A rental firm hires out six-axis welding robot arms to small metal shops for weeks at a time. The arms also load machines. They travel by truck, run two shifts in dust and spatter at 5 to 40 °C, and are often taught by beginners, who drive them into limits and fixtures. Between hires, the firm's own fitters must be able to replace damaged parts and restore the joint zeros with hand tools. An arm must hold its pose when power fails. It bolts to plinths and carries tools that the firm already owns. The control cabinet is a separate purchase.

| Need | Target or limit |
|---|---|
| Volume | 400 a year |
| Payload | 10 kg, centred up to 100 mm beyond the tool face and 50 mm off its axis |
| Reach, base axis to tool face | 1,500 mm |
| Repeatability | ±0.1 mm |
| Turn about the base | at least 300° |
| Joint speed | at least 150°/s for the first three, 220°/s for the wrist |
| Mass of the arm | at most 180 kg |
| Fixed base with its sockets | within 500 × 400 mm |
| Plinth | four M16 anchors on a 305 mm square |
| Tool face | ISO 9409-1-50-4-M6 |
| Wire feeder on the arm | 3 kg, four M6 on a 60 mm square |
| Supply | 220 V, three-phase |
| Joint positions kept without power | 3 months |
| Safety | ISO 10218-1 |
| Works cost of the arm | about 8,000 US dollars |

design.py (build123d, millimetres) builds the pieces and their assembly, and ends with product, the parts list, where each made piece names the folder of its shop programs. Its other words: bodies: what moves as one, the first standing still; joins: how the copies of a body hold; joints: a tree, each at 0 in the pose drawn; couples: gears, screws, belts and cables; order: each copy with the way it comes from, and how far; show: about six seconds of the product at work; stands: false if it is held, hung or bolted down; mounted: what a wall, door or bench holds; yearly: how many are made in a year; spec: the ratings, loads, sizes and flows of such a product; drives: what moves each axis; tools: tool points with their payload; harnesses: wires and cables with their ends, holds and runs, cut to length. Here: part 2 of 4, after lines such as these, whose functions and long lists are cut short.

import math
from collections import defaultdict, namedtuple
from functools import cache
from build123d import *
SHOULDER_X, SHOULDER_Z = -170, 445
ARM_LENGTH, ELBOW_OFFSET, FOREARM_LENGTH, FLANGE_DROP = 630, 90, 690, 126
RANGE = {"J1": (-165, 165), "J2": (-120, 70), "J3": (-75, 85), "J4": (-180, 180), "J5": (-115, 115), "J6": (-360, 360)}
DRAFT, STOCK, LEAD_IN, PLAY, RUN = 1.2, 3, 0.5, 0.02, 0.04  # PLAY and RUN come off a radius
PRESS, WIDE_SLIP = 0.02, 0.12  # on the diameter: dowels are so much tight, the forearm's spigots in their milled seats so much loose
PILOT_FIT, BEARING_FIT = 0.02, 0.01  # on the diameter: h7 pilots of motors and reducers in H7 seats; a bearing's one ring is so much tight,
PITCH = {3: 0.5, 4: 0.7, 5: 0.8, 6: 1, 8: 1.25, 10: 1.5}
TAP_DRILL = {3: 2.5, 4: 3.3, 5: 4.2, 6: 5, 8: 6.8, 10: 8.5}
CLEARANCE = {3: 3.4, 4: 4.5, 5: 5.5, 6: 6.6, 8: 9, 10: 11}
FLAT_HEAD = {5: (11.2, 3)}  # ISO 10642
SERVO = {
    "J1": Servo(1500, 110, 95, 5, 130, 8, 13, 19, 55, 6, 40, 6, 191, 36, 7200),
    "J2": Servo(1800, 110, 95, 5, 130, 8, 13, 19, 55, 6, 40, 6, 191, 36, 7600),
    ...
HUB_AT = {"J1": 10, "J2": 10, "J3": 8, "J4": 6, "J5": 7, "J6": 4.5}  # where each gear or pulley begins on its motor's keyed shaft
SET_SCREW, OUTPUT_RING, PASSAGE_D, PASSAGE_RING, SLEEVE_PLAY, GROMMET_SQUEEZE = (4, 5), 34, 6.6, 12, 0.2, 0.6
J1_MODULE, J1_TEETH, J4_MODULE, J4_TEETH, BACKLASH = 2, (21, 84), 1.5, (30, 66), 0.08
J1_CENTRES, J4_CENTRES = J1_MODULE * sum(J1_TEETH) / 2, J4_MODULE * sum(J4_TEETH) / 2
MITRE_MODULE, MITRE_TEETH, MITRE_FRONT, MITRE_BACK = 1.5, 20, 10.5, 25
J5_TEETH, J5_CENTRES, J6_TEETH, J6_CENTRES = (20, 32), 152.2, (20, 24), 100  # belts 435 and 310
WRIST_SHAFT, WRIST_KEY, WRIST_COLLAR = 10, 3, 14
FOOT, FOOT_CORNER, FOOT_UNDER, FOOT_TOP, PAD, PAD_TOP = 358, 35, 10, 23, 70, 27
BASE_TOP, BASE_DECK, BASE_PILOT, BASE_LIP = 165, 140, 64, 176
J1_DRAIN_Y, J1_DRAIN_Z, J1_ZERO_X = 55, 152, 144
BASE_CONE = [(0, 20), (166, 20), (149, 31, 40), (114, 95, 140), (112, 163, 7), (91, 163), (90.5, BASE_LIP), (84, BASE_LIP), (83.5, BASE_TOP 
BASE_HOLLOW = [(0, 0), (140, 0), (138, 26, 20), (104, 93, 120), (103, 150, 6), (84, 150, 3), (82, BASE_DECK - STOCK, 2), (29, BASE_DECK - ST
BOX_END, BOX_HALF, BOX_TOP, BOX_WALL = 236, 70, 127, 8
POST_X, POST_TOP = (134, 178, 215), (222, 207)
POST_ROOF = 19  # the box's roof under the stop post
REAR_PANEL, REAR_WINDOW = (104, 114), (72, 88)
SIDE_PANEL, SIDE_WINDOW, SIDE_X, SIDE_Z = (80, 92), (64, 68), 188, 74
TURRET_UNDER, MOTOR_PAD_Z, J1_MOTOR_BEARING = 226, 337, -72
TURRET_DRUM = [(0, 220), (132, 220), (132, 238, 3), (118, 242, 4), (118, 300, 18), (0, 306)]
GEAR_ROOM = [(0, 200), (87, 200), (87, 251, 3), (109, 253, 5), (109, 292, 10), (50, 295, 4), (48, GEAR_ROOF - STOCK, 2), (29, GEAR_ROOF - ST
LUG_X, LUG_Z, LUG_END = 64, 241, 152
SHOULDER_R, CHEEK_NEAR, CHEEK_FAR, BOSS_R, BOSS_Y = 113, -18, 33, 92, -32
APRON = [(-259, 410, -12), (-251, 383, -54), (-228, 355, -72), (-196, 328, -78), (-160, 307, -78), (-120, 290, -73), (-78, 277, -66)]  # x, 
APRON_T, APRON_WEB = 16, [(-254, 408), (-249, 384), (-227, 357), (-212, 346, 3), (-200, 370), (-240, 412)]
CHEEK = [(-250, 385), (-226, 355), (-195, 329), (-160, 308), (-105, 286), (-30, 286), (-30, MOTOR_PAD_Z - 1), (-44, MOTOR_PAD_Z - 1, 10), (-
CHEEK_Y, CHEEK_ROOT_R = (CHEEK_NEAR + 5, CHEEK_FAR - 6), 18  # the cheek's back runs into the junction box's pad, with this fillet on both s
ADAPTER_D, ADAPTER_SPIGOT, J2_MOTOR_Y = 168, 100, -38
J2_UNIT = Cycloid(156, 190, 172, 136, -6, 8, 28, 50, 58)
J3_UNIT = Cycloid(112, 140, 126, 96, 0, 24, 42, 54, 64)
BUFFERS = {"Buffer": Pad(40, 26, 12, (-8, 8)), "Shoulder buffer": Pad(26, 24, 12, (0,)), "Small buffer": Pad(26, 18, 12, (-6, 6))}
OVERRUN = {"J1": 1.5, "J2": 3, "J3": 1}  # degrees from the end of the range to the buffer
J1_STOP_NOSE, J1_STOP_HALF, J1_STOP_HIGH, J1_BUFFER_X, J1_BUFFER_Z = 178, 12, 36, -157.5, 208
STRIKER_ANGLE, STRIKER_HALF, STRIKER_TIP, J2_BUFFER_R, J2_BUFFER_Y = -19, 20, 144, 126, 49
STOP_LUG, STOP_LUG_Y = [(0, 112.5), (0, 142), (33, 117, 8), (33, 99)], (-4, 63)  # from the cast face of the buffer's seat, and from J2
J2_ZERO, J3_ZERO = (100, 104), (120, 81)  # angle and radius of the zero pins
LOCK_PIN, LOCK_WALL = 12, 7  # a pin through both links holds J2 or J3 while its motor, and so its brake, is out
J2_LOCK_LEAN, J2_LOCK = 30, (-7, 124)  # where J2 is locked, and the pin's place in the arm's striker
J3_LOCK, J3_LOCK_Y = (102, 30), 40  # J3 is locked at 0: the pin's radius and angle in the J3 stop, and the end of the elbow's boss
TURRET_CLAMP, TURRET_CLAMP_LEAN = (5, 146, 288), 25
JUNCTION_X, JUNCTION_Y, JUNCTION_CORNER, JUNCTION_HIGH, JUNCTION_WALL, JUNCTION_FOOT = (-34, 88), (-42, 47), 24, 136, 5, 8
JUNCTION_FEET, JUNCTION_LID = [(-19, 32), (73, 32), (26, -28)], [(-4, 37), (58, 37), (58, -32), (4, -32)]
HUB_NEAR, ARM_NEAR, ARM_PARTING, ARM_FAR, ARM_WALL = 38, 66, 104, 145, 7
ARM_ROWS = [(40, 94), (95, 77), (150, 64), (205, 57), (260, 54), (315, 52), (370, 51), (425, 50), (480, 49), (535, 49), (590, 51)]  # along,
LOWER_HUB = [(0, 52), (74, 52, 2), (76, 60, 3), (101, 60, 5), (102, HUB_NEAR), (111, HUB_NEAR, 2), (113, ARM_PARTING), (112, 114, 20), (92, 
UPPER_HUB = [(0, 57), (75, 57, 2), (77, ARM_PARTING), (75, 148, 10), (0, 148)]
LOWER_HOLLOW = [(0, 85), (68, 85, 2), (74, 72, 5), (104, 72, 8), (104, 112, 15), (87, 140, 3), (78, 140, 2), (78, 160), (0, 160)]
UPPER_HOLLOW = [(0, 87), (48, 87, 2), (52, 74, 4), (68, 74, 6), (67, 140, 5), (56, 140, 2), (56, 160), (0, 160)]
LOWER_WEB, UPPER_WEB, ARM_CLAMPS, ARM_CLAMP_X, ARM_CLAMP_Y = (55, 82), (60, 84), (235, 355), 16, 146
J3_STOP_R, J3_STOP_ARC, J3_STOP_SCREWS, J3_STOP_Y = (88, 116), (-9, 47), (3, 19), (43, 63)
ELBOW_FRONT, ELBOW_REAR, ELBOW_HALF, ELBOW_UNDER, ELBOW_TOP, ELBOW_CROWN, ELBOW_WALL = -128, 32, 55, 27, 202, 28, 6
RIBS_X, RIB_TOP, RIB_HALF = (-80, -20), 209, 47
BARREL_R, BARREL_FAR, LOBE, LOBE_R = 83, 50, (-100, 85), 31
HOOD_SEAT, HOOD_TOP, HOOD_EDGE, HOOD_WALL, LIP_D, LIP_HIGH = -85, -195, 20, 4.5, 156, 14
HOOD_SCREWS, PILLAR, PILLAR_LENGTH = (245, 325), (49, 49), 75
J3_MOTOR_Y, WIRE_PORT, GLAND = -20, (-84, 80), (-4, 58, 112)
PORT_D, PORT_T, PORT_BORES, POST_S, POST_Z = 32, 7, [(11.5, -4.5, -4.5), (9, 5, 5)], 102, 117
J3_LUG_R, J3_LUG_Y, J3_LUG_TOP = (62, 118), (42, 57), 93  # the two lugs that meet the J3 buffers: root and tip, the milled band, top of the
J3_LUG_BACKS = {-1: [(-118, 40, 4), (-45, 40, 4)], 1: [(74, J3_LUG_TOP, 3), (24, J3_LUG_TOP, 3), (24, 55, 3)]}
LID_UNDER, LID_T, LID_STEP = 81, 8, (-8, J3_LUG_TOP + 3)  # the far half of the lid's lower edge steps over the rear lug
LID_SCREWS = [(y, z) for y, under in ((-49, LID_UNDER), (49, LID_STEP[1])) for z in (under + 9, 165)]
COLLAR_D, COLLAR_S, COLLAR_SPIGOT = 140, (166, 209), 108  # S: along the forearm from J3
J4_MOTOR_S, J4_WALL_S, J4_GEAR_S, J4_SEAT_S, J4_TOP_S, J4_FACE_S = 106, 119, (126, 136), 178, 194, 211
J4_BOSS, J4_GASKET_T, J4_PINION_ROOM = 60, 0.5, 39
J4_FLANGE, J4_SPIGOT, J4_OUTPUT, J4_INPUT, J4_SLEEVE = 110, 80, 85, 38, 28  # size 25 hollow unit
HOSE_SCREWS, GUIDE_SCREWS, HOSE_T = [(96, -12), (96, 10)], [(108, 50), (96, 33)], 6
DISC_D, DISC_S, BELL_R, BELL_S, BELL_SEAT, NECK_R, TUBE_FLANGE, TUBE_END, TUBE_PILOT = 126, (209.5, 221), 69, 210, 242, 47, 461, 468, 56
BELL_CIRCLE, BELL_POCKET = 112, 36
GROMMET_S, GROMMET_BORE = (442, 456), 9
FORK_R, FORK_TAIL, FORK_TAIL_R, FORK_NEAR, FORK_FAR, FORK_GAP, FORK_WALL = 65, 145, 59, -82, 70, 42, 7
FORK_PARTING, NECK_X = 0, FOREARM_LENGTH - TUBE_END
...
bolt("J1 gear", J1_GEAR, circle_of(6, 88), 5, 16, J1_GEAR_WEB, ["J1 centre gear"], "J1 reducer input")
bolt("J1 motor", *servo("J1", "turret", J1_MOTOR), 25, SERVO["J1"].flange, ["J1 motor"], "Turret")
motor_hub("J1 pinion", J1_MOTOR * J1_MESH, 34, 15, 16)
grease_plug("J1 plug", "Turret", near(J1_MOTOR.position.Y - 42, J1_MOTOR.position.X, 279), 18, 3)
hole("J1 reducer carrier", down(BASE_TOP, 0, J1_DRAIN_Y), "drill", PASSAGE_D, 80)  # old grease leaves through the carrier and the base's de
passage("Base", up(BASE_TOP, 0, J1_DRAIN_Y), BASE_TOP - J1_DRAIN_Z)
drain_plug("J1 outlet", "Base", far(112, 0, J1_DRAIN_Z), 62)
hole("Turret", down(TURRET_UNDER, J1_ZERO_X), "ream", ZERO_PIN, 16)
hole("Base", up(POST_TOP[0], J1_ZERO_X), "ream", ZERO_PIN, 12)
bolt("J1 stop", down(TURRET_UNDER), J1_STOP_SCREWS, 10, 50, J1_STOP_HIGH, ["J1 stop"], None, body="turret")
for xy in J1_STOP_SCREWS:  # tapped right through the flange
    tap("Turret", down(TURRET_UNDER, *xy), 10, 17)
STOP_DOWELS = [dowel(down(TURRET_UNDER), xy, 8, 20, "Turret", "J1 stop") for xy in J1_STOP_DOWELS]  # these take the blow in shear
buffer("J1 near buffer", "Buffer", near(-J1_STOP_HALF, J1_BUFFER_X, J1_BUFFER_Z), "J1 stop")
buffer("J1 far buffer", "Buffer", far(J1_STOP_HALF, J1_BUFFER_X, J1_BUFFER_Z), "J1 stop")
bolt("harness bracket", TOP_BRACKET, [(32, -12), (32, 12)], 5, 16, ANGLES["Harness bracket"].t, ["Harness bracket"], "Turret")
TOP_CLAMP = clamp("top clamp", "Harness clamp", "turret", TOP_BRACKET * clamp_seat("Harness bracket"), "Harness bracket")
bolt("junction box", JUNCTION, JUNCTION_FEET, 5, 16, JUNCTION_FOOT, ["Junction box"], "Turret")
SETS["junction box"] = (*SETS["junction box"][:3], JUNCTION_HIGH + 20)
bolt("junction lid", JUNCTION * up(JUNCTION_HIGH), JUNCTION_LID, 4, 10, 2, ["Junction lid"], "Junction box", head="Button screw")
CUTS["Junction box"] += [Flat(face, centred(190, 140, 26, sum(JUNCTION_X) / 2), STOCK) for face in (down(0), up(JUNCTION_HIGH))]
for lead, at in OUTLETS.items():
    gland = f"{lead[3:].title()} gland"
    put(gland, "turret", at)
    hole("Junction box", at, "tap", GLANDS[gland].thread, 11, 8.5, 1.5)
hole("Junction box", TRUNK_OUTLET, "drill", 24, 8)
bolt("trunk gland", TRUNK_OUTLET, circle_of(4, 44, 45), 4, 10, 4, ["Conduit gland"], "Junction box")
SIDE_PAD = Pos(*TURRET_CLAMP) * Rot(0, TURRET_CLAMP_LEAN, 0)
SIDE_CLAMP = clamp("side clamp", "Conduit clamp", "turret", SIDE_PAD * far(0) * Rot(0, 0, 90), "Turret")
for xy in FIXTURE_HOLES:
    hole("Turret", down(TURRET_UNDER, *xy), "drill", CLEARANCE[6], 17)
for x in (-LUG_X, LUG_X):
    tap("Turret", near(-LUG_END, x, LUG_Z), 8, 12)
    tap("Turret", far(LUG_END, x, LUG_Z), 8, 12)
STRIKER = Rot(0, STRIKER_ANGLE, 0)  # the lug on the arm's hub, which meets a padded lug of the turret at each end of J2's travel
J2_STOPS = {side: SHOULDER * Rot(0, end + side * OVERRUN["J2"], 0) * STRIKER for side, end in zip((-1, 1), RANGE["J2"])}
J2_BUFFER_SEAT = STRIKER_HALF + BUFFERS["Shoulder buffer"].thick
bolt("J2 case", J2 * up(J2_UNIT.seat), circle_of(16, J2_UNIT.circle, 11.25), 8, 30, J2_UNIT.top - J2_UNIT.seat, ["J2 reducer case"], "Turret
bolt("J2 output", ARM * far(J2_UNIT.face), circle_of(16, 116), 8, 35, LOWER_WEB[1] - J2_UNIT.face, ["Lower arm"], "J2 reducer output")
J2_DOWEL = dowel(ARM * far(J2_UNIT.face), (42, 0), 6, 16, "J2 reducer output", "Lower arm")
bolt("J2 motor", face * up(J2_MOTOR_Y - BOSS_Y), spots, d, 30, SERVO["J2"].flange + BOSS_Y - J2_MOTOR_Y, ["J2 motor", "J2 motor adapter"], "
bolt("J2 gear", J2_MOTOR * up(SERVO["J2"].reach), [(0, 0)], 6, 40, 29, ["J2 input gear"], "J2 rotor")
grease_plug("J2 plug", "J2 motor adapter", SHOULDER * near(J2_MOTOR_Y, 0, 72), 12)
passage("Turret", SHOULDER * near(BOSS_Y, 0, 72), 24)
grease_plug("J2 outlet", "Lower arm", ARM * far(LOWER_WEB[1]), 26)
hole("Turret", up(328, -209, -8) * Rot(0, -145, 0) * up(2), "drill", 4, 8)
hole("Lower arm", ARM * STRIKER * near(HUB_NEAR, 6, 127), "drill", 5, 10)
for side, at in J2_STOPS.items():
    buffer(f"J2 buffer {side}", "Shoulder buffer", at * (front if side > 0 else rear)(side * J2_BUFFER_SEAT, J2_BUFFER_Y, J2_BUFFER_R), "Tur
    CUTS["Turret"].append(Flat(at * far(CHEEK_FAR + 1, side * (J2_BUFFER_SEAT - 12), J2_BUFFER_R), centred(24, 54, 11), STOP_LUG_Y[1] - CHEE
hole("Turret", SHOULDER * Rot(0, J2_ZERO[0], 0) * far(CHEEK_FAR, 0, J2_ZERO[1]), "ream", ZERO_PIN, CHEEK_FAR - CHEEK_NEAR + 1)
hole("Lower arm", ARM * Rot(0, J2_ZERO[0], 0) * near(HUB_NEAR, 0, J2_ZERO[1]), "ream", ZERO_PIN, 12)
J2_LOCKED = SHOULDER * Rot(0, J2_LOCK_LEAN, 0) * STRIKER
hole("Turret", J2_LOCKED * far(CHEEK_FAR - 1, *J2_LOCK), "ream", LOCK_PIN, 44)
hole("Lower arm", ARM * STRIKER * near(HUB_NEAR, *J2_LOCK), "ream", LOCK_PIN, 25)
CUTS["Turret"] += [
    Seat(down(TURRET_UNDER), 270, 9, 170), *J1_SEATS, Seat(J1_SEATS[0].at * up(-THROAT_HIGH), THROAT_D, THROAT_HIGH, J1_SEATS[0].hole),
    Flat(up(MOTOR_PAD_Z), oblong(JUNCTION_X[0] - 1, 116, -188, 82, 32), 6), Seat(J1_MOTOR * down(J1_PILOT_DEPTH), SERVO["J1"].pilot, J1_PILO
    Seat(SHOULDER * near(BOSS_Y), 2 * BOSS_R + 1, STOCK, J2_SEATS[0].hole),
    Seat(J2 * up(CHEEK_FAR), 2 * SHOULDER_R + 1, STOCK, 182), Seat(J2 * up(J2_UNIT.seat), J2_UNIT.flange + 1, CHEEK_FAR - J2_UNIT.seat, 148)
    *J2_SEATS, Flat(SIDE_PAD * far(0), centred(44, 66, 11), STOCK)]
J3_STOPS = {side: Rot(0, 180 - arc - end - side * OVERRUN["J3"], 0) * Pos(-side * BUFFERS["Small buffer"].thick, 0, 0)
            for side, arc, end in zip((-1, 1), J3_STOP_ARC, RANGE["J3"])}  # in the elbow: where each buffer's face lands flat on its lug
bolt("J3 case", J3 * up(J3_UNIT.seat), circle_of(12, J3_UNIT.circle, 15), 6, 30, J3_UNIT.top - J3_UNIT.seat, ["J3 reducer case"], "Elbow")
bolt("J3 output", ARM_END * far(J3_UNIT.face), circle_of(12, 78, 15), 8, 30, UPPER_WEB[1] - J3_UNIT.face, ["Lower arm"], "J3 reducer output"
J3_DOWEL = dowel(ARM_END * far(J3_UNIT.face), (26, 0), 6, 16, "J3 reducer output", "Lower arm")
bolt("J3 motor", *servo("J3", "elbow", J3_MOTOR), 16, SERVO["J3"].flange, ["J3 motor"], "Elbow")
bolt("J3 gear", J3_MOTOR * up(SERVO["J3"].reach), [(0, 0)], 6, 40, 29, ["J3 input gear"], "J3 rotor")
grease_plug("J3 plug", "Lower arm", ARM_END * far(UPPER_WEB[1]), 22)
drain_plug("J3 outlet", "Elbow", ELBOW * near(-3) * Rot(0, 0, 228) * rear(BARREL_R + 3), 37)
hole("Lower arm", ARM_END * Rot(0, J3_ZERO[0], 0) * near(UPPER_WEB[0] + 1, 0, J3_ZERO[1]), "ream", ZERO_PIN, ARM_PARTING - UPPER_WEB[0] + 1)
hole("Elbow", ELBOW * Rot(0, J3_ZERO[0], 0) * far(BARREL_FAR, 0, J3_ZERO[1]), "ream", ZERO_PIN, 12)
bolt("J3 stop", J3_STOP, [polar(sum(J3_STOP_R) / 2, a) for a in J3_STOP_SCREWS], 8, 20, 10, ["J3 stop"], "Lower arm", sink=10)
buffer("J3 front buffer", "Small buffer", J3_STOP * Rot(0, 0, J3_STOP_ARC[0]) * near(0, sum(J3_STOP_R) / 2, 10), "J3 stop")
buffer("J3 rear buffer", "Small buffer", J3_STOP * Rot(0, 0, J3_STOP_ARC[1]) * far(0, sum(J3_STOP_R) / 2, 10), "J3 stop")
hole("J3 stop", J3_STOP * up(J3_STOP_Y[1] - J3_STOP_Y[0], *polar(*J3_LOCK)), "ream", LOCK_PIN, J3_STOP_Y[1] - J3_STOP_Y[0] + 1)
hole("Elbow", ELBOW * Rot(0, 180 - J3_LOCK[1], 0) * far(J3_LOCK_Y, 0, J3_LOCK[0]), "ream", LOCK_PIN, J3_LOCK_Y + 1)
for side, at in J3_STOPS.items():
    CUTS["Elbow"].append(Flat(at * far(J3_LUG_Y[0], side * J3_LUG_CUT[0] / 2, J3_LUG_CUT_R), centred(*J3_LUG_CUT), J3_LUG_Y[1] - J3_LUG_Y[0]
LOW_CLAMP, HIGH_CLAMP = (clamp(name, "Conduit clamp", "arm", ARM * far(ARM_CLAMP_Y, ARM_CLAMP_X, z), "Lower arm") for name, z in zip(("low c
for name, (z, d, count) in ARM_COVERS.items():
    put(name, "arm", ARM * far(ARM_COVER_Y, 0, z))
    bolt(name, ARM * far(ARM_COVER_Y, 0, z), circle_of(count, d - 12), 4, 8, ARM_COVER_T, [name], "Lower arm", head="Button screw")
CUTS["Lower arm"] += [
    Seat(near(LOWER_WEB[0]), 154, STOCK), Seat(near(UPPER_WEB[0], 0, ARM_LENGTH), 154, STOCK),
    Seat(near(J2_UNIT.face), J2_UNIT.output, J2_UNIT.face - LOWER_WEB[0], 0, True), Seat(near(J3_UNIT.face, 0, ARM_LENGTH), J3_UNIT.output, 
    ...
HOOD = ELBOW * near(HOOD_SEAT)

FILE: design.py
LID = ELBOW * rear(ELBOW_REAR)
GLAND_FACE = far(GLAND[1], GLAND[0], GLAND[2])
J4_MARK = near(2 - COLLAR_D / 2, -158, ELBOW_OFFSET) * Rot(0, 0, 90)
put("Hood", "elbow", HOOD)
put("Pillar", "elbow", HOOD * up(LIP_HIGH, *PILLAR))
tap("Elbow", HOOD * up(LIP_HIGH, *PILLAR), 5, 8)
hole("Hood", HOOD * down(LIP_HIGH + PILLAR_LENGTH - 3, *PILLAR), "sink", 10, 3)
bolt("hood top", HOOD * up(LIP_HIGH + PILLAR_LENGTH), [PILLAR], 5, 20, 11, ["Hood"], "Pillar", head="Button screw")
hole("Hood", HOOD * up(HOOD_SEAT - HOOD_TOP, *PILLAR), "sink", 15, 10)
for angle in HOOD_SCREWS:
    bolt(f"hood {angle}", HOOD * Rot(0, 0, angle) * rear(LIP_D / 2, 0, LIP_HIGH / 2), [(0, 0)], 4, 12, 5.84, ["Hood"], "Elbow", head="Button screw")
CUTS["Hood"] += [Flat(down(0), oblong(-145, 98, -130, 98, 26), STOCK), Seat(down(LIP_HIGH + 1), LIP_D + 0.06, LIP_HIGH + 1, 150)]
put("Rear lid", "elbow", LID)
bolt("lid", LID, LID_SCREWS, 4, 12, LID_T / 2, ["Rear lid"], "Elbow")
for xy in LID_SCREWS:
    CUTS["Rear lid"].append(Seat(up(LID_T / 2, xy[0] + math.copysign(2, xy[0]), xy[1]), 13, LID_T / 2))
put("Conduit gland", "elbow", ELBOW * GLAND_FACE)
bolt("gland", ELBOW * GLAND_FACE, circle_of(4, 44, 45), 4, 10, 4, [], "Elbow")
PORT_FACE, TIE_POST = HOOD * up(-PORT_T, *WIRE_PORT), ELBOW * rear(-POST_S, 0, POST_Z)
fit("Elbow grommet", PORT_FACE, "Elbow")  # the grommets' slits are left off
put("Pillar", "elbow", TIE_POST)
hole("Elbow", TIE_POST * up(2), "sink", 20, 2)
tap("Elbow", TIE_POST, 5, 8)
put("Hose bracket", "elbow", HOOD)
put("Hose guide", "elbow", HOOD * up(HOSE_T))
bolt("hose bracket", HOOD, HOSE_SCREWS, 6, 16, HOSE_T, ["Hose bracket"], "Elbow")
bolt("hose guide", HOOD * up(HOSE_T), GUIDE_SCREWS, 5, 12, HOSE_T, ["Hose guide"], "Hose bracket")
put("Zero mark", "elbow", ELBOW * J4_MARK)
bolt("J4 mark", ELBOW * J4_MARK, pair(13), 3, 8, 3, ["Zero mark"], "Elbow")
zero_notch("Forearm tube", down(BELL_S, 0, -BELL_R - 2) * Rot(0, 0, 90))
for x in RIBS_X:  # wire feeder mount
    for y in (-30, 30):
        tap("Elbow", ELBOW * up(RIB_TOP, x, y), 6, 6)

# J4
J4_AXIS = ELBOW.inverse() * FOREARM
J4_MOTOR = FOREARM * up(J4_MOTOR_S, J4_CENTRES) * Rot(0, 0, 180)
J4_GEAR = FOREARM * down(J4_GEAR_S[1]) * Rot(0, 0, 180 / J4_TEETH[1])
J4_PINION_LENGTH = SERVO["J4"].reach - HUB_AT["J4"]
for piece, body in (("J4 collar", "elbow"), ("J4 reducer case", "elbow"), ("J4 wave generator", "J4 input"), ("J4 reducer output", "forearm"),
                    ("J4 output disc", "forearm"), ("J4 sleeve", "forearm"), ("Forearm tube", "forearm")):
    put(piece, body, FOREARM)
put("J4 gear", "J4 input", J4_GEAR)
spigot_ring("J4 case ring", "elbow", FOREARM * up(J4_SEAT_S - 7), J4_SPIGOT)
put("J4 gasket", "elbow", J4_MOTOR)
bolt("J4 motor", *servo("J4", "elbow", J4_MOTOR, J4_GASKET_T), 16, SERVO["J4"].flange + J4_GASKET_T, ["J4 motor", "J4 gasket"], "Elbow")
SETS["J4 motor"] = (*SETS["J4 motor"][:3], J4_MOTOR_S + ELBOW_REAR + 20)
motor_hub("J4 pinion", J4_MOTOR, 28, 5, 12)
J4_SEAT = J4_MOTOR * down(J4_GASKET_T)
hole("Elbow", J4_SEAT * up(STOCK), "sink", SERVO["J4"].pilot - 0.5, J4_PINION_ROOM + STOCK)
hole("Elbow", J4_SEAT * up(STOCK), "bore", SERVO["J4"].pilot, 8)
for span, d in ((14, SERVO["J4"].pilot - 0.5), (42, 22)):  # the boss lies too deep for an end mill, and is faced by plunging
    for xy in grid(span, span):
        hole("Elbow", J4_SEAT * up(STOCK, *xy), "sink", d, STOCK)
grooved("J4 collar", COLLAR_S[0] - 4, COLLAR_SPIGOT)
grooved("J4 sleeve", J4_FACE_S - 2.5, J4_SLEEVE + SLEEVE_PLAY)
bolt("collar", FOREARM * up(COLLAR_S[0]), circle_of(8, 124, 22.5), 5, 45, 36, ["J4 collar"], "Elbow", sink=7)
bolt("J4 case", FOREARM * up(J4_SEAT_S), circle_of(12, 98), 4, 25, J4_TOP_S - J4_SEAT_S, ["J4 reducer case"], "J4 collar")
bolt("J4 gear", J4_GEAR, circle_of(4, 50), 4, 16, 10, ["J4 gear"], "J4 wave generator")
bolt("J4 output", FOREARM * up(J4_FACE_S), circle_of(8, 70, 22.5), 5, 20, DISC_S[1] - J4_FACE_S, ["J4 output disc"], "J4 reducer output")
bolt("J4 sleeve", FOREARM * up(DISC_S[1]), circle_of(3, 39), 3, 8, 4, ["J4 sleeve"], "J4 output disc")
bolt("bell", FOREARM * up(DISC_S[1]), circle_of(6, BELL_CIRCLE), 5, 30, BELL_SEAT - DISC_S[1], [], "J4 output disc", head="Countersunk screw")
for xy in circle_of(6, BELL_CIRCLE):  # no counterbore reaches past the neck flange, so these are countersunk
    hole("Forearm tube", FOREARM * up(BELL_SEAT + BELL_POCKET, *xy), "drill", FLAT_HEAD[5][0] + 0.3, BELL_POCKET + 0.3)
    hole("Forearm tube", FOREARM * up(BELL_SEAT, *xy), "countersunk", CLEARANCE[5], BELL_SEAT - DISC_S[1] + 0.5, FLAT_HEAD[5][0])
J4_DOWEL = dowel(FOREARM * up(DISC_S[1]), polar(54, 30), 4, 10, "J4 output disc", "Forearm tube")
fit("J4 sleeve seal", FOREARM * up(J4_WALL_S - 7), "Elbow")
fit("J4 output seal", FOREARM * down(COLLAR_S[1] - 1), "J4 collar")  # its lip faces the grease
fit("Forearm grommet", FOREARM * up(GROMMET_S[0]), "Forearm tube")
grease_plug("J4 plug", "Elbow", FOREARM * up(152, J4_CENTRES + 7), 12, 3)
drain_plug("J4 outlet", "Elbow", FOREARM * far(COLLAR_D / 2, 0, 148), 22)
J3_MOTOR_SEAT = Seat(near(-11), SERVO["J3"].pilot, -11 - J3_MOTOR_Y, SERVO["J3"].pilot - 8, True)  # bored from the reducer's side, in one set-up with its seat
LOBE_WAY = Rot(0, 0, math.degrees(math.atan2(LOBE[1], LOBE[0])))
CUTS["Elbow"] += [
    Seat(near(HOOD_SEAT - LIP_HIGH), LIP_D + 10, STOCK, 120), Seat(near(HOOD_SEAT), LIP_D + 44, LIP_HIGH, island=LIP_D),
    Flat(near(HOOD_SEAT) * LOBE_WAY, oblong(79, 178, -75, 75, 11), STOCK), Flat(near(HOOD_SEAT), oblong(84, 120, -36, 34, 11), STOCK),
    Seat(near(HOOD_SEAT + PORT_T + 1, *WIRE_PORT), PORT_D, PORT_T + 1, 24), Seat(near(J3_MOTOR_Y), 112, STOCK, J3_MOTOR_SEAT.hole), J3_MOTOR_SEAT, Flat(J4_MARK, centred(44, 11, 3.5), 3),
    Seat(far(J3_UNIT.seat), J3_UNIT.flange + 2, 33, 104), Seat(far(-2), J3_UNIT.spigot, J3_UNIT.seat + 2, J3_MOTOR_SEAT.hole, True), Seat(far(-12), SEALS["J3 input seal"][1], 10, J3_MOTOR_SEAT.hole, True),
    Seat(GLAND_FACE, 62, 2), Seat(GLAND_FACE * up(-11), 24, 11),
    Seat(J4_AXIS * up(COLLAR_S[0]), COLLAR_D + 4, 5, 98), Seat(J4_AXIS * up(J4_WALL_S), 106, COLLAR_S[0] - J4_WALL_S, 24),
    Seat(J4_AXIS * up(COLLAR_S[0] - 9), COLLAR_SPIGOT, 9, 104, True), Seat(J4_AXIS * up(J4_WALL_S - 7), 40, 7, 24, True), Seat(J4_AXIS * up(J4_MOTOR_S), 32, 6, 24),
    Flat(rear(ELBOW_REAR), oblong(-70, 70, LID_STEP[1] - 1, ELBOW_TOP + 12, 11), 4), Flat(rear(ELBOW_REAR), oblong(-70, LID_STEP[0] + 5, LID_UNDER - 1, LID_STEP[1] + 14, 11), 4),
    *[Flat(up(RIB_TOP, x), centred(24, 120, 11), STOCK) for x in RIBS_X]]

# J5 and the two wrist motors
J5_MOTOR = WRIST * near(NEAR_FLOOR, J5_CENTRES)
J6_MOTOR = WRIST * far(FAR_FLOOR, J6_CENTRES) * Rot(0, 0, -90)
J5_PLATE = [(116, -45, 8), (184, -45, 28), (184, 45, 28), (116, 45, 8)]
J6_PLATE = oblong(78, 122, -45, 45, 8)
put("Fork", "forearm", WRIST)
put("Head", "head", HEAD)
bolt("neck", FOREARM * down(TUBE_END), circle_of(10, 84, 18), 4, 16, TUBE_END - TUBE_FLANGE, ["Forearm tube"], "Fork")  # a long ball-end driver reaches these past the bell
NECK_DOWEL = dowel(FOREARM * down(TUBE_END), (38, 0), 4, 8, "Fork", "Forearm tube")
put("J5 reducer case", "forearm", WRIST * near(0))
put("J5 reducer output", "head", HEAD * near(0))
put("J5 wave generator", "J5 input", WRIST * near(0))
bolt("J5 case", WRIST * near(NEAR_FLOOR), circle_of(8, 83, 22.5), 4, 16, 8, ["J5 reducer case"], "Fork")
bolt("J5 output", HEAD * far(J5_FACE_Y), circle_of(6, 31), 5, 20, HEAD_WEB_Y - J5_FACE_Y, ["Head"], "J5 reducer output")
J5_DOWEL = dowel(HEAD * near(J5_FACE_Y), polar(21, -30), 4, 8, "Head", "J5 reducer output")  # short enough to pass between the prongs
for axis, at, floor, screws, length, hub in (("J5", J5_MOTOR, near(NEAR_FLOOR), J5_PLATE_SCREWS, 12, (28, 5)), ("J6", J6_MOTOR, far(FAR_FLOOR), J6_PLATE_SCREWS, 10, (21, 4))):
    motor = SERVO[axis]
    put(f"{axis} motor plate", "forearm", WRIST * floor)
    bolt(f"{axis} motor", *servo(axis, "forearm", at), length, motor.flange, [f"{axis} motor"], f"{axis} motor plate")
    bolt(f"{axis} plate", WRIST * floor, [(x, s * PLATE_SCREW_Z) for x in screws for s in (-1, 1)], 4, 12, MOTOR_PLATE_T + 0.8, [], "Fork", washer=0.8)
    motor_hub(f"{axis} motor pulley", at, *hub, length)
put("J5 pulley", "J5 input", WRIST * near(J5_PULLEY_Y))
end_screw("J5 pulley", WRIST * near(J5_PULLEY_Y - 15), 4, 10, 0.5, "J5 wave generator", "Button screw")
put("J5 belt", "forearm", WRIST * near(J5_BELT_Y))
put("Support ring", "head", HEAD * far(0))

bolt("support ring", HEAD * far(SUPPORT_SEAT), circle_of(4, 50, 45), 4, 12, 5, ["Support ring"], "Head", sink=6)
put("J5 bearing outer", "forearm", WRIST * far(SUPPORT_Y[0]))  # floats in its seat
fit("J5 bearing inner", WRIST * far(SUPPORT_Y[0]), "Support ring")
put("Bearing retainer", "forearm", WRIST * far(RETAINER_Y))
bolt("retainer", WRIST * far(RETAINER_Y), circle_of(4, 72, 45), 3, 8, 2, ["Bearing retainer"], "Fork")
for k, face in enumerate((near(FORK_NEAR), far(FORK_FAR))):
    put("Fork cover", "forearm", WRIST * face)
    bolt(f"cover {k + 1}", WRIST * face, COVER_SCREWS, 4, 12, 5, ["Fork cover"][k:], "Fork", sink=8 * (1 - k))
AIR_PORT = WRIST * up(64, 152, -10)
hole("Fork", AIR_PORT * up(3), "sink", 10, 3)
bolt("air port", AIR_PORT, [(0, 0)], 5, 8, 0, [], "Fork")
CUTS["Fork"] += [
    Flat(near(FORK_NEAR), oblong(-80, 218, -80, 80, 26), STOCK), Seat(near(NEAR_FLOOR), J5_FLANGE + 3, 2, 64), Seat(near(1 - FORK_GAP), J5_SPIGOT, 11, 64, True),
    Flat(near(NEAR_FLOOR), [(112, -46, 8), (187, -46, 29), (187, 46, 29), (112, 46, 8)], 2),
    Flat(far(FORK_FAR), oblong(-80, 218, -80, 80, 26), STOCK), Seat(far(RETAINER_Y), 88, 2, 54), Seat(far(FORK_GAP - 1), BEARINGS["6908"][1] + BEARING_FIT, RETAINER_Y - FORK_GAP + 1, 54, True),
    Flat(far(FAR_FLOOR), oblong(74, 126, -46, 46, 8), 2),
    Seat(rear(NECK_X + 4), 66, 4, 44), Seat(rear(NECK_X), 2 * NECK_R + 6, 7.5, island=TUBE_PILOT - WIDE_SLIP)]
CUTS["Fork cover"].append(Flat(down(0), oblong(-80, 218, -80, 80, 26), COVER_STOCK))

# J6
J5_MARK = front(-HEAD_PLATE[0] / 2 - 1, -27, -32) * Rot(0, 0, -90)
CROSS_END = SUPPORT_Y[1] + 18.5
J6_MESH = Rot(0, 0, 180 / MITRE_TEETH)
put("Cross shaft", "J6 cross shaft", HEAD * far(0))
put("Mitre gear", "J6 cross shaft", HEAD * far(0))
put("Mitre gear", "J6 input", HEAD * down(0) * J6_MESH)
put("J6 pulley", "J6 cross shaft", HEAD * far(SUPPORT_Y[1]))
put("J6 belt", "forearm", WRIST * far(J6_BELT_Y))
for y in (MITRE_BACK, CROSS_COLLAR[1]):
    put("Shaft bearing outer", "head", HEAD * far(y))  # floats in its seat
    fit("Shaft bearing inner", HEAD * far(y), "Cross shaft")  # a k5 seat, drawn at size; the end screws clamp the rings
fit("Cross shaft seal", HEAD * near(CROSS_SEAL_Y), "Support ring")  # keeps the mitre gears' grease from the belt
CROSS_KEYS, KEY_LENGTH, KEY_SEAT = (18, 65), 10, 1.8  # DIN 6885 A 3 x 3 x 10
for y in CROSS_KEYS:
    put("Shaft key", "J6 cross shaft", HEAD * far(0) * rear(WRIST_SHAFT / 2 - KEY_SEAT, 0, y))
    CUTS["Cross shaft"].append(Flat(rear(WRIST_SHAFT / 2 - KEY_SEAT, 0, y), centred(WRIST_KEY, KEY_LENGTH, WRIST_KEY / 2), KEY_SEAT))
end_screw("J6 pulley", HEAD * far(CROSS_END), 4, 8, 0.5, "Cross shaft", "Button screw")
end_screw("cross mitre", HEAD * near(MITRE_FRONT + 0.5), 4, 8, 0.5, "Cross shaft", "Button screw")
put("Head plate", "head", HEAD * down(HEAD_UNDER))
put("J6 reducer case", "head", HEAD * down(0))
put("J6 wave generator", "J6 input", HEAD * down(0) * J6_MESH)
put("J6 reducer output", "flange", TOOL * down(0))
put("Tool flange", "flange", TOOL * down(0))
spigot_ring("J6 case ring", "head", HEAD * down(HEAD_UNDER + 7), J6_SPIGOT)
end_screw("J6 mitre", HEAD * up(-MITRE_FRONT - 0.5), 4, 8, 0.5, "J6 wave generator", "Button screw")
bolt("head plate", HEAD * down(HEAD_UNDER), grid(86, 60), 5, 16, 6, ["Head plate"], "Head", sink=6)
HEAD_DOWEL = dowel(HEAD * down(HEAD_UNDER), (-42, 0), 4, 10, "Head", "Head plate")
bolt("J6 case", HEAD * down(J6_SEAT), circle_of(8, 71, 22.5), 4, 16, J6_RING_T, ["J6 reducer case"], "Head plate")
bolt("tool flange", TOOL * down(J6_FACE), circle_of(6, 22), 4, 20, FLANGE_DROP - TOOL_PILOT_DEPTH + J6_FACE, ["Tool flange"], "J6 reducer output")
J6_DOWEL = dowel(TOOL * up(J6_FACE), (0, -19), 4, 10, "Tool flange", "J6 reducer output")
for xy in circle_of(4, TOOL_CIRCLE, 45):
    tap("Tool flange", TOOL * down(-FLANGE_DROP, *xy), 6, 10)
hole("Tool flange", TOOL * down(-FLANGE_DROP, TOOL_CIRCLE / 2), "ream", 6 - PRESS, 12)
TOOL_DOWEL = fit("Dowel 6x28", TOOL * up(-FLANGE_DROP - TOOL_PIN, TOOL_CIRCLE / 2), "Tool flange")
put("Zero mark", "head", HEAD * J5_MARK)
bolt("J5 mark", HEAD * J5_MARK, pair(13), 3, 8, 3, [], "Head")
zero_notch("Fork", up(59.5, J5_MARK.position.Z, -FORK_GAP - 2) * Rot(0, 0, 90))
zero_notch("Head plate", up(HEAD_PLATE_T, HEAD_PLATE[0] / 2))
zero_notch("Tool flange", up(FLANGE_DROP, TOOL_D[1] / 2 + 2))
drain_plug("head inlet", "Head", HEAD * Rot(0, 50, 0) * up(HEAD_R), 24)
drain_plug("head outlet", "Head", HEAD * rear(HEAD_R - 2, 0, -28), 38)
CUTS["Head"] += [
    Seat(near(J5_FACE_Y), J5_OUTPUT, HEAD_HALF + J5_FACE_Y, 0, True), Seat(far(SUPPORT_SEAT), SUPPORT_D, HEAD_HALF - SUPPORT_SEAT, 34, True),
    Seat(far(HEAD_WEB_Y), HEAD_BORE, SUPPORT_SEAT - HEAD_WEB_Y), Flat(down(HEAD_UNDER), centred(130, 104, 26), 4), Seat(down(-42), J6_SPIGOT, -42 - HEAD_UNDER, 34, True),
    Flat(J5_MARK, centred(28, 11, 3.5), 4)]
CUTS["Head plate"].append(Seat(up(-1), J6_SPIGOT, HEAD_PLATE_T + 1, 0, True))


def hole_solid(h):
    """What the tools of one hole take out, down to the drill's point."""
    r = h.d / 2
    if h.kind == "countersunk":  # in the point of a larger drill; thread: the diameter of the head
        return turned([(0, -0.3), (h.thread / 2 + 0.15, -0.3), (h.thread / 2 - 0.9, -0.9), (r, r - h.thread / 2), (r, -h.depth), (0, -h.depth)], h.at)
    if h.kind == "tap":
        core = (TAP_DRILL[h.d] if h.pitch == PITCH.get(h.d) else h.d - h.pitch) / 2
        point = 0.36 if h.pitch == PITCH.get(h.d) else 0.6  # the plugs' holes are drilled at 118 degrees, the others at 140
        steps = [(r, -h.thread), (core, -h.thread), (core, -h.depth), (0, -h.depth - point * core)]
    else:
        steps = [(r, -h.depth), (0, -h.depth - 0.36 * r * (h.kind in ("drill", "ream")))]
    return turned([(0, 1), (r, 1), *steps], h.at)


def cut_solid(c):
    if isinstance(c, Flat):
        return prism(c.corners, c.high + 0.5, c.at)
    r, top = c.d / 2, c.high + 0.5
    wall = [(r, c.high - LEAD_IN), (r + LEAD_IN + 0.5, top)] if c.fit else [(r, top)]
    return turned([(c.island / 2, 0), (r, 0), *wall, (c.island / 2, top)], c.at)


def machine(piece):
    """Faces, seats and holes of a piece, cut from the part that is being built."""
    for c in CUTS[piece]:
        cut(cut_solid(c))
    for kinds in (("sink",), ("bore", "countersunk"), ("drill", "tap", "ream")):
        if holes := [hole_solid(h) for h in HOLES[piece] if h.kind in kinds]:
            cut(*holes)


# ---- Castings: the outside as cast, the cored room, and the machined piece --------------------
def stop_post():
    """A wedge, on which each J1 buffer lands flat."""
    gap, foot = math.radians(180 - RANGE["J1"][1] - OVERRUN["J1"]), BOX_TOP - 5
    lean = (J1_BUFFER_Z - BUFFERS["Buffer"].wide / 2 - foot) * math.tan(math.radians(DRAFT))
    nose, waist = ((x * math.sin(gap) - J1_STOP_HALF - BUFFERS["Buffer"].thick + lean) / math.cos(gap) for x in POST_X[:2])
    flank = [(POST_X[0], nose, 5), (POST_X[1], waist, 12), (POST_X[2], 12, 5)]
    with BuildPart() as post:
        add(prism(flank + [(x, -y, r) for x, y, r in flank[::-1]], POST_TOP[0] - foot, up(foot), DRAFT))
        cut(prism([(POST_X[1], POST_TOP[0] + 1), (POST_X[2], POST_TOP[1]), (POST_X[2], POST_TOP[0] + 1)], 60, near(30)))
    return post.part.solid()


@cache
def base_blank():
    with BuildPart() as blank:
        add(prism(centred(FOOT - 1, FOOT - 1, FOOT_CORNER), FOOT_TOP - FOOT_UNDER, up(FOOT_UNDER), DRAFT, 3))
        inner, outer = FOOT / 2 - PAD, FOOT / 2
        pad = [(inner, inner, 18), (outer, inner, 3), (outer, outer, FOOT_CORNER), (inner, outer, 3)]
        for turn in range(0, 360, 90):
            add(prism(pad, PAD_TOP - FOOT_UNDER, Rot(0, 0, turn) * up(FOOT_UNDER), DRAFT, 1.5))
            add(prism(pad, -FOOT_UNDER - STOCK, Rot(0, 0, turn) * up(FOOT_UNDER), DRAFT))
        box = prism(oblong(40, BOX_END - 1, 1 - BOX_HALF, BOX_HALF - 1, 11), BOX_TOP - FOOT_UNDER, up(FOOT_UNDER), DRAFT, 7)
        add(turned(BASE_CONE))
        add(blended(box, stop_post(), 8))
        add(prism(centred(*REAR_PANEL, 6), -BOX_WALL, REAR_FACE))
        add(prism(centred(*SIDE_PANEL, 6), -BOX_WALL, SIDE_FACE))
    return blank.part.solid()


@cache
def base_room():
    with BuildPart() as room:
        add(turned(BASE_HOLLOW))
        half = BOX_HALF - BOX_WALL - 3
        add(prism(oblong(-half, half, FOOT_TOP, BOX_TOP - POST_ROOF, 6), BOX_END - BOX_WALL - 3 - 60, rear(60), edge=4))
        cut(rod(18, -12, 0, EARTH))
        cut(prism(oblong(-11, 11, 76, 110), 12, up(BASE_DECK + 1)))  # carries the grease outlet
        add(prism(centred(*REAR_WINDOW, 6), -22, REAR_FACE * up(2)))
        add(prism(centred(*SIDE_WINDOW, 3), -22, SIDE_FACE * up(2)))
    return room.part.solid()


def make_base():
    with BuildPart() as base:
        add(base_blank())
        cut(base_room())
        machine("Base")
    return base.part


def turret_apron():
    """Sweeps from the shoulder down to the drum, under the J2 motor."""
    sections = []
    for k, (x, z, edge) in enumerate(APRON):
        before, after = APRON[max(k - 1, 0)], APRON[min(k + 1, len(APRON) - 1)]
        along = Vector(after[0] - before[0], 0, after[1] - before[1])
        sections.append(Plane((x, 0, z), Vector(0, 1, 0).cross(along), along) * lens(APRON_T / 2, edge, CHEEK_FAR - 1, 0, 5))
    with BuildPart() as apron:
        loft(sections)
    return apron.part.solid()


def turret_cheek():
    """Carries the shoulder, and ties it back to the pad round the J1 sleeve."""
    (y0, y1), r = CHEEK_Y, CHEEK_ROOT_R
    nose, root = SHOULDER_X - SHOULDER_R, JUNCTION_X[0] + 1
    plan = [(nose, y0), (root, y0, r), (root, y0 - r - 1), (0, y0 - r - 1), (0, y1 + r + 1), (root, y1 + r + 1), (root, y1, r), (nose, y1)]
    with BuildPart() as cheek:
        add(drafted(CHEEK, *JUNCTION_Y))
        add(prism(plan, SHOULDER_Z + SHOULDER_R), mode=Mode.INTERSECT)
    return cheek.part.solid()

@cache
def turret_blank():
    x, y = polar(J1_CENTRES, J1_MOTOR_BEARING)
    with BuildPart() as blank:
        drum = (turned(TURRET_DRUM) & drafted(oblong(-140, 140, TURRET_UNDER - STOCK - 1.5, 400), -140, 140)).solid()
        for side in (-1, 1):  # lifting lugs
            drum = blended(drum, drafted(centred(24, 28, 6, side * LUG_X, LUG_Z), -LUG_END, LUG_END, edges=(1.5, 1.5)), 3)
        add(blended(drum, turret_apron(), 10))
        add(turned([(0, BOSS_Y - STOCK), (BOSS_R - 1, BOSS_Y - STOCK, 5), (BOSS_R, CHEEK_NEAR, 4), (SHOULDER_R - 0.5, CHEEK_NEAR, 14), (SHOULDER_R, 0),
                    (SHOULDER_R - 1, CHEEK_FAR + STOCK), (0, CHEEK_FAR + STOCK)], SHOULDER * far(0)))
        add(turret_cheek())
        add(drafted(APRON_WEB, BOSS_Y + 1, 0))  # fills a crevice too thin for sand
        # Pinion housing, motor pad and cable boss
        add(prism([(x - 46, -30), (x - 44, y - 44, 43), (x + 44, y - 44, 43), (x + 46, -30), (x, -20)], -40, up(304)))
        add(turned([(0, 234), (43, 238, 20), (43, 270), (0, 270)], up(0, x, y)))
        pad = drafted(oblong(x - 58, x + 58, 296, MOTOR_PAD_Z + STOCK + 3, 6), y - 55, 36)
        add(pad & prism([(x - 70, 40), (x - 70, y - 33), (x - 38, y - 65), (x + 38, y - 65), (x + 70, y - 33), (x + 70, 40)], 100, up(280)))
        add(drafted(oblong(JUNCTION_X[0] - 0.5, x + 57.5, 297, MOTOR_PAD_Z + STOCK + 2, 4), JUNCTION_Y[0] - 1, JUNCTION_Y[1] + 1))
        add(drafted(oblong(120, J1_ZERO_X + 9, TURRET_UNDER + 1, TURRET_UNDER + 13.5, 3), -12, 12))  # tab for the zero pin
        (x2, r2), half = J2_LOCK, LOCK_PIN / 2 + LOCK_WALL
        add(J2_LOCKED * drafted([(x2 - half, 100), (x2 + half, 100), (x2 + half, r2 + half, 8), (x2 - half, r2 + half, 8)], CHEEK_NEAR + 8, CHEEK_FAR - 1))  # boss for the locking pin
        add(SIDE_PAD * drafted(centred(36, 56, 8), -TURRET_CLAMP[1], STOCK, -TURRET_CLAMP[1]))
        for side, at in J2_STOPS.items():  # each lug reaches over the arm's hub, and its root runs into the cheek
            lug = [(side * (J2_BUFFER_SEAT - STOCK + u), *rest) for u, *rest in STOP_LUG]
            add(at * drafted(lug, *STOP_LUG_Y))
            add(at * drafted([(lug[0][0], 100), *lug[1:-1], (lug[-1][0], 85)], STOP_LUG_Y[0], CHEEK_FAR - 1))
    return blank.part.solid()


@cache
def turret_room():
    with BuildPart() as room:
        add(turned(GEAR_ROOM))
        add(turned([(0, 253), (27, 253, 5), (27, 350), (0, 350)], up(0, *polar(J1_CENTRES, J1_MOTOR_BEARING))))
        spigot, flange, bore = J2_UNIT.spigot / 2 - STOCK, J2_UNIT.flange / 2 - STOCK, ADAPTER_SPIGOT / 2 - STOCK
        add(turned([(0, -45), (bore, -45), (bore, J2_UNIT.start - 1), (spigot, J2_UNIT.start - 1), (spigot, J2_UNIT.seat + STOCK),
                    (flange, J2_UNIT.seat + STOCK), (flange, 45), (0, 45)], SHOULDER * far(0)))
    return room.part


def make_turret():
    with BuildPart() as turret:
        add(turret_blank())
        cut(turret_room())
        machine("Turret")
    return turret.part


def junction_plan(inset=0):
    (x0, x1), (y0, y1) = ((a + inset, b - inset) for a, b in (JUNCTION_X, JUNCTION_Y))
    corner = JUNCTION_CORNER - inset * (2 - math.sqrt(2))
    return [(x, y, 9 - inset) for x, y in ((x0 + corner, y0), (x1, y0), (x1, y1), (x0, y1), (x0, y0 + corner))]


@cache
def junction_blank():
    return prism(junction_plan(-STOCK * math.tan(math.radians(DRAFT))), JUNCTION_HIGH + 2 * STOCK, up(-STOCK), DRAFT)


@cache
def junction_room():
    with BuildPart() as room:
        add(prism(junction_plan(JUNCTION_WALL), JUNCTION_HIGH + 2 * STOCK, up(-STOCK), DRAFT))
        for spots, z, high in ((JUNCTION_FEET, -STOCK, JUNCTION_FOOT + STOCK), (JUNCTION_LID, JUNCTION_HIGH - 10, 10 + STOCK)):
            cut(*[prism(centred(13, 22, 6, x, y + math.copysign(5, y)), high, up(z)) for x, y in spots])
    return room.part.solid()


def make_junction_box():
    with BuildPart() as box:
        add(junction_blank())
        cut(junction_room())
        machine("Junction box")
    return box.part


def arm_beam(wall=0):
    with BuildPart() as beam:
        loft([Plane.XY.offset(z) * lens(half - wall, ARM_NEAR + wall, ARM_FAR - wall, ARM_PARTING, 14 - wall) for z, half in ARM_ROWS])
    return beam.part.solid()


@cache
def lower_arm_blank():
    with BuildPart() as blank:
        add(blended(arm_beam(), turned(UPPER_HUB, far(0, 0, ARM_LENGTH) * Rot(0, 0, 90)), 6))
        add(turned(LOWER_HUB, far(0) * Rot(0, 0, 90)))
        add(STRIKER * drafted(oblong(-STRIKER_HALF - 0.85, STRIKER_HALF + 0.85, 100, STRIKER_TIP + 1, 6), HUB_NEAR, ARM_PARTING, ARM_PARTING))
        add(Rot(0, J2_ZERO[0], 0) * drafted(oblong(-10, 10, J2_ZERO[1] - 8, J2_ZERO[1] + 4, 4), HUB_NEAR, ARM_NEAR, ARM_NEAR))  # boss and ear for the zero pins
        add(up(ARM_LENGTH) * Rot(0, J3_ZERO[0], 0) * drafted([(-14, 70), (14, 70), (6, J3_ZERO[1] + 8, 6), (-6, J3_ZERO[1] + 8, 6)], UPPER_WEB[0] + 4, ARM_PARTING, ARM_PARTING))
        add(drafted(oblong(-36, 44, ARM_LENGTH - 124, ARM_LENGTH - 64, 10), J3_STOP_Y[1] - 2, ARM_PARTING, ARM_PARTING))
        for z in ARM_CLAMPS:
            add(drafted(centred(60, 30, 6, ARM_CLAMP_X, z), ARM_PARTING, ARM_CLAMP_Y + STOCK, ARM_PARTING))
    return blank.part.solid()


@cache
def lower_arm_room():
    with BuildPart() as room:
        add(arm_beam(ARM_WALL) & prism(centred(200, 400), 519, up(66)))
        for z in ARM_CLAMPS:
            cut(prism(centred(120, 24, 4), 20, far(ARM_FAR - ARM_WALL - 6, 0, z)))
        cut(prism(centred(120, 30, 4), 20, near(ARM_NEAR + ARM_WALL + 8, 0, ARM_LENGTH - 98)))
        add(turned(LOWER_HOLLOW, far(0) * Rot(0, 0, 90)))
        add(turned(UPPER_HOLLOW, far(0, 0, ARM_LENGTH) * Rot(0, 0, 90)))
    return room.part.solid()


def make_lower_arm():
    with BuildPart() as arm:
        add(lower_arm_blank())
        cut(lower_arm_room())
        machine("Lower arm")
    return arm.part


def elbow_section(wall=0, under=0):
    half, top = ELBOW_HALF - wall, ELBOW_TOP - wall
    return [(-half, under, 6), (half, under, 6), (half, top - 1.2, ELBOW_CROWN - wall), (0, top), (-half, top - 1.2, ELBOW_CROWN - wall)]


@cache
def elbow_blank():
    motor_z = ELBOW_OFFSET + J4_CENTRES
    with BuildPart() as blank:
        plan = [(ELBOW_FRONT - 1.2, 0), (ELBOW_FRONT, -ELBOW_HALF - 1, 12), (ELBOW_REAR + 2, -ELBOW_HALF - 1), (ELBOW_REAR + 3.2, 0), (ELBOW_REAR + 2, ELBOW_HALF + 1), (ELBOW_FRONT, ELBOW_HALF + 1, 12)]
        box = (prism(elbow_section(under=ELBOW_UNDER), 200, rear(-150)) & prism(plan, 250)).solid()
        nose = turned([(0, 120), (39, 120), (39, 140, 6), (30, 140.5, 2), (30, 152, 6), (0, 153.5)], front(0, 0, motor_z) * Rot(0, 0, -90))  # over the J4 pinion
        add(blended(box, nose, 4))
        add(turned([(0, 100), (52, 100), (COLLAR_D / 2, 130, 50), (COLLAR_D / 2, COLLAR_S[0] + STOCK + 1), (0, COLLAR_S[0] + STOCK + 1)], front(0, 0, ELBOW_OFFSET) * Rot(0, 0, 90))
            & drafted(oblong(-COLLAR_S[0] - STOCK, 0, 0, 200), -80, 80))
        for x in RIBS_X:
            add(drafted([(x - 12, 178), (x + 12, 178), (x + 8, RIB_TOP + 3, 5), (x - 8, RIB_TOP + 3, 5)], -RIB_HALF, RIB_HALF, edges=(4, 4)))
        barrel = drafted(teardrop(BARREL_R + 2.5, LOBE, LOBE_R + 2.5), HOOD_SEAT - STOCK, 0)
        add(barrel)
        add(blended(prism(centred(500, 500), 10, near(10 - ELBOW_HALF)), barrel, 12) & prism(oblong(ELBOW_FRONT + 12, ELBOW_REAR - 1, 60, 150), 40, near(5 - ELBOW_HALF), 2))
        add(drafted(disc(2 * BARREL_R + 5), 0, BARREL_FAR, edges=(0, 4)))
        add(prism(disc(LIP_D + 2 * STOCK), LIP_HIGH + STOCK, near(HOOD_SEAT), DRAFT))
        add(drafted([(-158, 24, 6), (-50, -66), (0, 0), (-60, 60), (-158, 60)], -60, 39, edges=(5, 5)))  # gusset
        add(drafted(oblong(70, 108, -25, 23, 7), HOOD_SEAT - STOCK, 0))  # lug for the hose bracket
        for side, at in J3_STOPS.items():  # J3 stop lugs
            root, tip = (spot(at, side * STOCK, 0, r) for r in J3_LUG_R)
            add(drafted([(root.X, root.Z, 3), (tip.X, tip.Z, 3), *J3_LUG_BACKS[side]], 0, J3_LUG_Y[1]))
        add(Rot(0, J3_ZERO[0], 0) * drafted(disc(18, 0, J3_ZERO[1] - 2), 0, BARREL_FAR))  # boss for the zero pin
        half = LOCK_PIN / 2 + LOCK_WALL
        add(Rot(0, 180 - J3_LOCK[1], 0) * drafted([(-half, 70), (half, 70), (half, J3_LOCK[0] + half, 8), (-half, J3_LOCK[0] + half, 8)], 0, J3_LOCK_Y))  # boss for the locking pin
        add(drafted(disc(58, GLAND[0], GLAND[2]), 0, GLAND[1] + 2))
    return blank.part.solid()


@cache
def elbow_room():
    with BuildPart() as room:
        add(prism(elbow_section(ELBOW_WALL, 52), 16 + J4_MOTOR_S + 1, front(16)))
        add(prism([(-J4_MOTOR_S, 60), (-J4_MOTOR_S, 16, 8), (-138, 16, 3), (-55, -53), (-20, 60)], 81, near(31), edge=3))  # inside the gusset
        cut(prism(centred(J4_BOSS, J4_BOSS, 8), 6, front(STOCK - J4_MOTOR_S - J4_GASKET_T, 0, ELBOW_OFFSET + J4_CENTRES)))
        pinion, end = SERVO["J4"].pilot / 2 - STOCK, J4_PINION_ROOM - 3 * STOCK  # the pinion's room is cored, so that the nose freezes with its walls
        add(turned([(0, -2 * STOCK), (pinion, -2 * STOCK), (pinion, end, 4), (0, end)], front(-J4_MOTOR_S - J4_GASKET_T, 0, ELBOW_OFFSET + J4_CENTRES)))
        cut(rod(16, POST_S - 2, J4_MOTOR_S + 3, front(0, 0, POST_Z)))
        cut(rod(2 * BARREL_R - 10, -26, 60, far(0)))
        add(prism(oblong(-42, 42, LID_STEP[1] + 9, ELBOW_TOP - 7.5, 14), 30, rear(15)))
        add(prism(oblong(-42, 42, LID_UNDER, LID_STEP[1] + 40, 8), ELBOW_REAR - ELBOW_WALL - 15, rear(15)))  # keeps the sill behind the rear stop lug as thin as the walls
        add(prism(teardrop(BARREL_R - 6, (LOBE[0] + 17, LOBE[1] - 4), LOBE_R - 9), 52, near(-26), edge=4))
        add(rod(PORT_D - 2 * STOCK, 60, 100, near(0, *WIRE_PORT)))
        add(turned([(0, 95), (13, 95), (13, J4_WALL_S + STOCK), (50, J4_WALL_S + STOCK), (50, 180), (0, 180)], front(0, 0, ELBOW_OFFSET)))
        spigot, flange, bore = J3_UNIT.spigot / 2 - STOCK, J3_UNIT.flange / 2 - 2, SERVO["J3"].pilot / 2 - STOCK
        add(turned([(0, -110), (62, -110), (62, J3_MOTOR_Y - STOCK, 4), (bore, J3_MOTOR_Y - STOCK), (bore, 1), (spigot, 1), (spigot, J3_UNIT.seat + STOCK),
                    (flange, J3_UNIT.seat + STOCK), (flange, 65), (0, 65)], far(0)))
    return room.part


def make_elbow():
    with BuildPart() as elbow:
        add(elbow_blank())
        cut(elbow_room())
        machine("Elbow")
    return elbow.part


@cache
def hood_blank():
    return prism(teardrop(BARREL_R + 1, LOBE, LOBE_R), HOOD_SEAT - HOOD_TOP + STOCK, up(-STOCK), 1.5, HOOD_EDGE)


@cache
def hood_room():
    with BuildPart() as room:
        add(prism(teardrop(LIP_D / 2 - 1.6, LOBE, LOBE_R - HOOD_WALL), HOOD_SEAT - HOOD_TOP + STOCK - HOOD_WALL, up(-STOCK), 0.5, HOOD_EDGE - HOOD_WALL))
        cut(prism(Pos(*PILLAR) * teardrop(10, (12, 12), 12), -20, up(LIP_HIGH + PILLAR_LENGTH + 18), 3))
    return room.part.solid()


def make_hood():
    with BuildPart() as hood:
        add(hood_blank())
        cut(hood_room())
        machine("Hood")
    return hood.part


TUBE_OUTSIDE = [(0, BELL_S - STOCK - 1), (BELL_R, BELL_S - STOCK - 1), (BELL_R, 250, 20), (49, 272, 25), (44.5, 305, 100), (35, TUBE_FLANGE - 2.5, 2),
                (NECK_R + 2, TUBE_FLANGE - 1.5), (NECK_R + 2, TUBE_END + STOCK + 1), (0, TUBE_END + STOCK + 1)]
TUBE_INSIDE = [(0, 195), (60, 195), (60, DISC_S[1] - STOCK), (44, DISC_S[1] - STOCK), (44, 250, 20), (38, 305, 100), (30.5, 428, 10), (22, 436), (22, GROMMET_S[0] + STOCK), (25, GROMMET_S[0] + STOCK), (25, 480), (0, 480)]
BELL_TURNED = [(0, 190), (80, 190), (80, BELL_S), (DISC_D / 2 + LEAD_IN, BELL_S), (DISC_D / 2, BELL_S + LEAD_IN), (DISC_D / 2, DISC_S[1]), (0, DISC_S[1])]
NECK_RELIEF = (36, 5)  # radius and width of the groove that faces the screw seats
NECK_TURNED = [(0, GROMMET_S[0]), (TUBE_PILOT / 2, GROMMET_S[0]), (TUBE_PILOT / 2, TUBE_END - LEAD_IN), (TUBE_PILOT / 2 + LEAD_IN, TUBE_END), (NECK_R, TUBE_END), (NECK_R, TUBE_FLANGE),
               (NECK_RELIEF[0], TUBE_FLANGE), (NECK_RELIEF[0], TUBE_FLANGE - NECK_RELIEF[1]), (60, TUBE_FLANGE - NECK_RELIEF[1]), (60, 490), (0, 490)]


def make_forearm_tube():
    with BuildPart() as tube:
        add(turned(TUBE_OUTSIDE))
        cut(turned(TUBE_INSIDE))
        cut(turned(BELL_TURNED), turned(NECK_TURNED))
        machine("Forearm tube")
    return tube.part


def fork_outline(inset=0):
    return teardrop(FORK_R - inset, (FORK_TAIL, 0), FORK_TAIL_R - inset)


@cache
def fork_blank():
    with BuildPart() as blank:
        add(drafted(fork_outline(-2), FORK_NEAR - STOCK, FORK_FAR + STOCK, FORK_PARTING))
        add(turned([(0, 150), (62, 150), (NECK_R + 1, 214, 60), (NECK_R, NECK_X + 8), (0, NECK_X + 8)], rear(0) * Rot(0, 0, 90)) & drafted(oblong(172, NECK_X + STOCK, -60, 60), -70, 70, FORK_PARTING))
        add(rod(TUBE_PILOT + 2 * STOCK, NECK_X, NECK_X + 8, rear(0)) & drafted(oblong(172, NECK_X + 7, -60, 60), -70, 70, FORK_PARTING))
        add(drafted(oblong(116, 160, 45, 66.5, 4), -22, 34, FORK_PARTING, (2, 2)))  # pad for the air port
    return blank.part.solid()


@cache
def fork_slot():
    with BuildPart() as slot:
        add(prism(FORK_SLOT, 2 * FORK_GAP, near(FORK_GAP)))
        fillet([e for e in slot.edges() if abs(e.center().Y) > FORK_GAP - 1 and e.center().X > 60], 8)
    return slot.part.solid()


@cache
def fork_room():
    with BuildSketch() as pocket:
        add(fork_outline(FORK_WALL - 1))
        with Locations(*COVER_SCREWS):
            Circle(5.5, mode=Mode.SUBTRACT)
    with BuildPart() as room:
        add(prism(pocket.face(), 40, near(NEAR_FLOOR - 2)))
        add(prism(pocket.face(), -32, near(FAR_FLOOR + 2)))
        cut(rod(84, FAR_FLOOR, RETAINER_Y + 2, far(0)))
        add(prism(FORK_ROOM, 84, near(41)))
        add(prism(centred(68, 64, 8, J5_CENTRES), 120, near(60)))
        add(prism(oblong(79, 135, -22, 22, 5), 30, near(60)))
        add(prism([(80, -20, 4), (125, -20), (125, 31), (85, 31, 4), (80, 20, 4)], 25, near(-35)))  # reaches the J6 plugs
        add(turned([(0, 170), (42, 170), (39, NECK_X - 14, 6), (23, NECK_X - 14), (23, NECK_X + 15), (0, NECK_X + 15)], rear(0)))
        add(rod(J5_SPIGOT - 2 * STOCK, 35, 60, near(0)))
        add(rod(BEARINGS["6908"][1] - 2 * STOCK, 35, 65, far(0)))
    return room.part.solid()


def make_fork():
    with BuildPart() as fork:
        add(fork_blank())
        cut(fork_slot())
        cut(fork_room())
        machine("Fork")
    return fork.part


@cache
def fork_cover_blank():
    return prism(fork_outline(), COVER_HIGH + COVER_STOCK, up(-COVER_STOCK), 2, COVER_EDGE)


@cache
def fork_cover_room():
    with BuildPart() as room:
        add(prism(fork_outline(COVER_WALL + 1), COVER_HIGH + COVER_STOCK - COVER_WALL, up(-COVER_STOCK), 2, COVER_EDGE - COVER_WALL))
        cut(*[prism(disc(12, *p), -COVER_HIGH - COVER_STOCK - 1, up(COVER_HIGH), 2) for p in COVER_SCREWS])
    return room.part.solid()


def make_fork_cover():
    with BuildPart() as cover:
        add(fork_cover_blank())
        cut(fork_cover_room())
        machine("Fork cover")
    return cover.part


@cache
def head_blank():
    taper = teardrop(HEAD_R, (0, -120), HEAD_R - 9)
    with BuildPart() as blank:
        add(drafted(taper, -HEAD_HALF, HEAD_HALF, edges=(4, 4)))
        cut(prism([(-50, HEAD_UNDER - 2), (0, HEAD_UNDER - STOCK - 0.3), (50, HEAD_UNDER - 2), (50, -200), (-50, -200)], 140, rear(-70)))
    return blank.part.solid()


@cache
def head_room():
    with BuildPart() as room:
        bore = HEAD_BORE / 2 - STOCK
        add(turned([(0, HEAD_WEB_Y + STOCK), (39, HEAD_WEB_Y + STOCK, 4), (39, 20, 2), (bore, 20), (bore, 50), (0, 50)], far(0)))
        add(turned([(0, 20), (17.5, 20), (17.5, 45), (27, 45), (27, 75), (0, 75)], down(0)))
    return room.part.solid()


def make_head():
    with BuildPart() as head:
        add(head_blank())
        cut(head_room())
        machine("Head")
    return head.part


# ---- Turned pieces ----------------------------------------------------------------------------
def tip_radius(module, teeth):
    return module * (teeth + 2) / 2
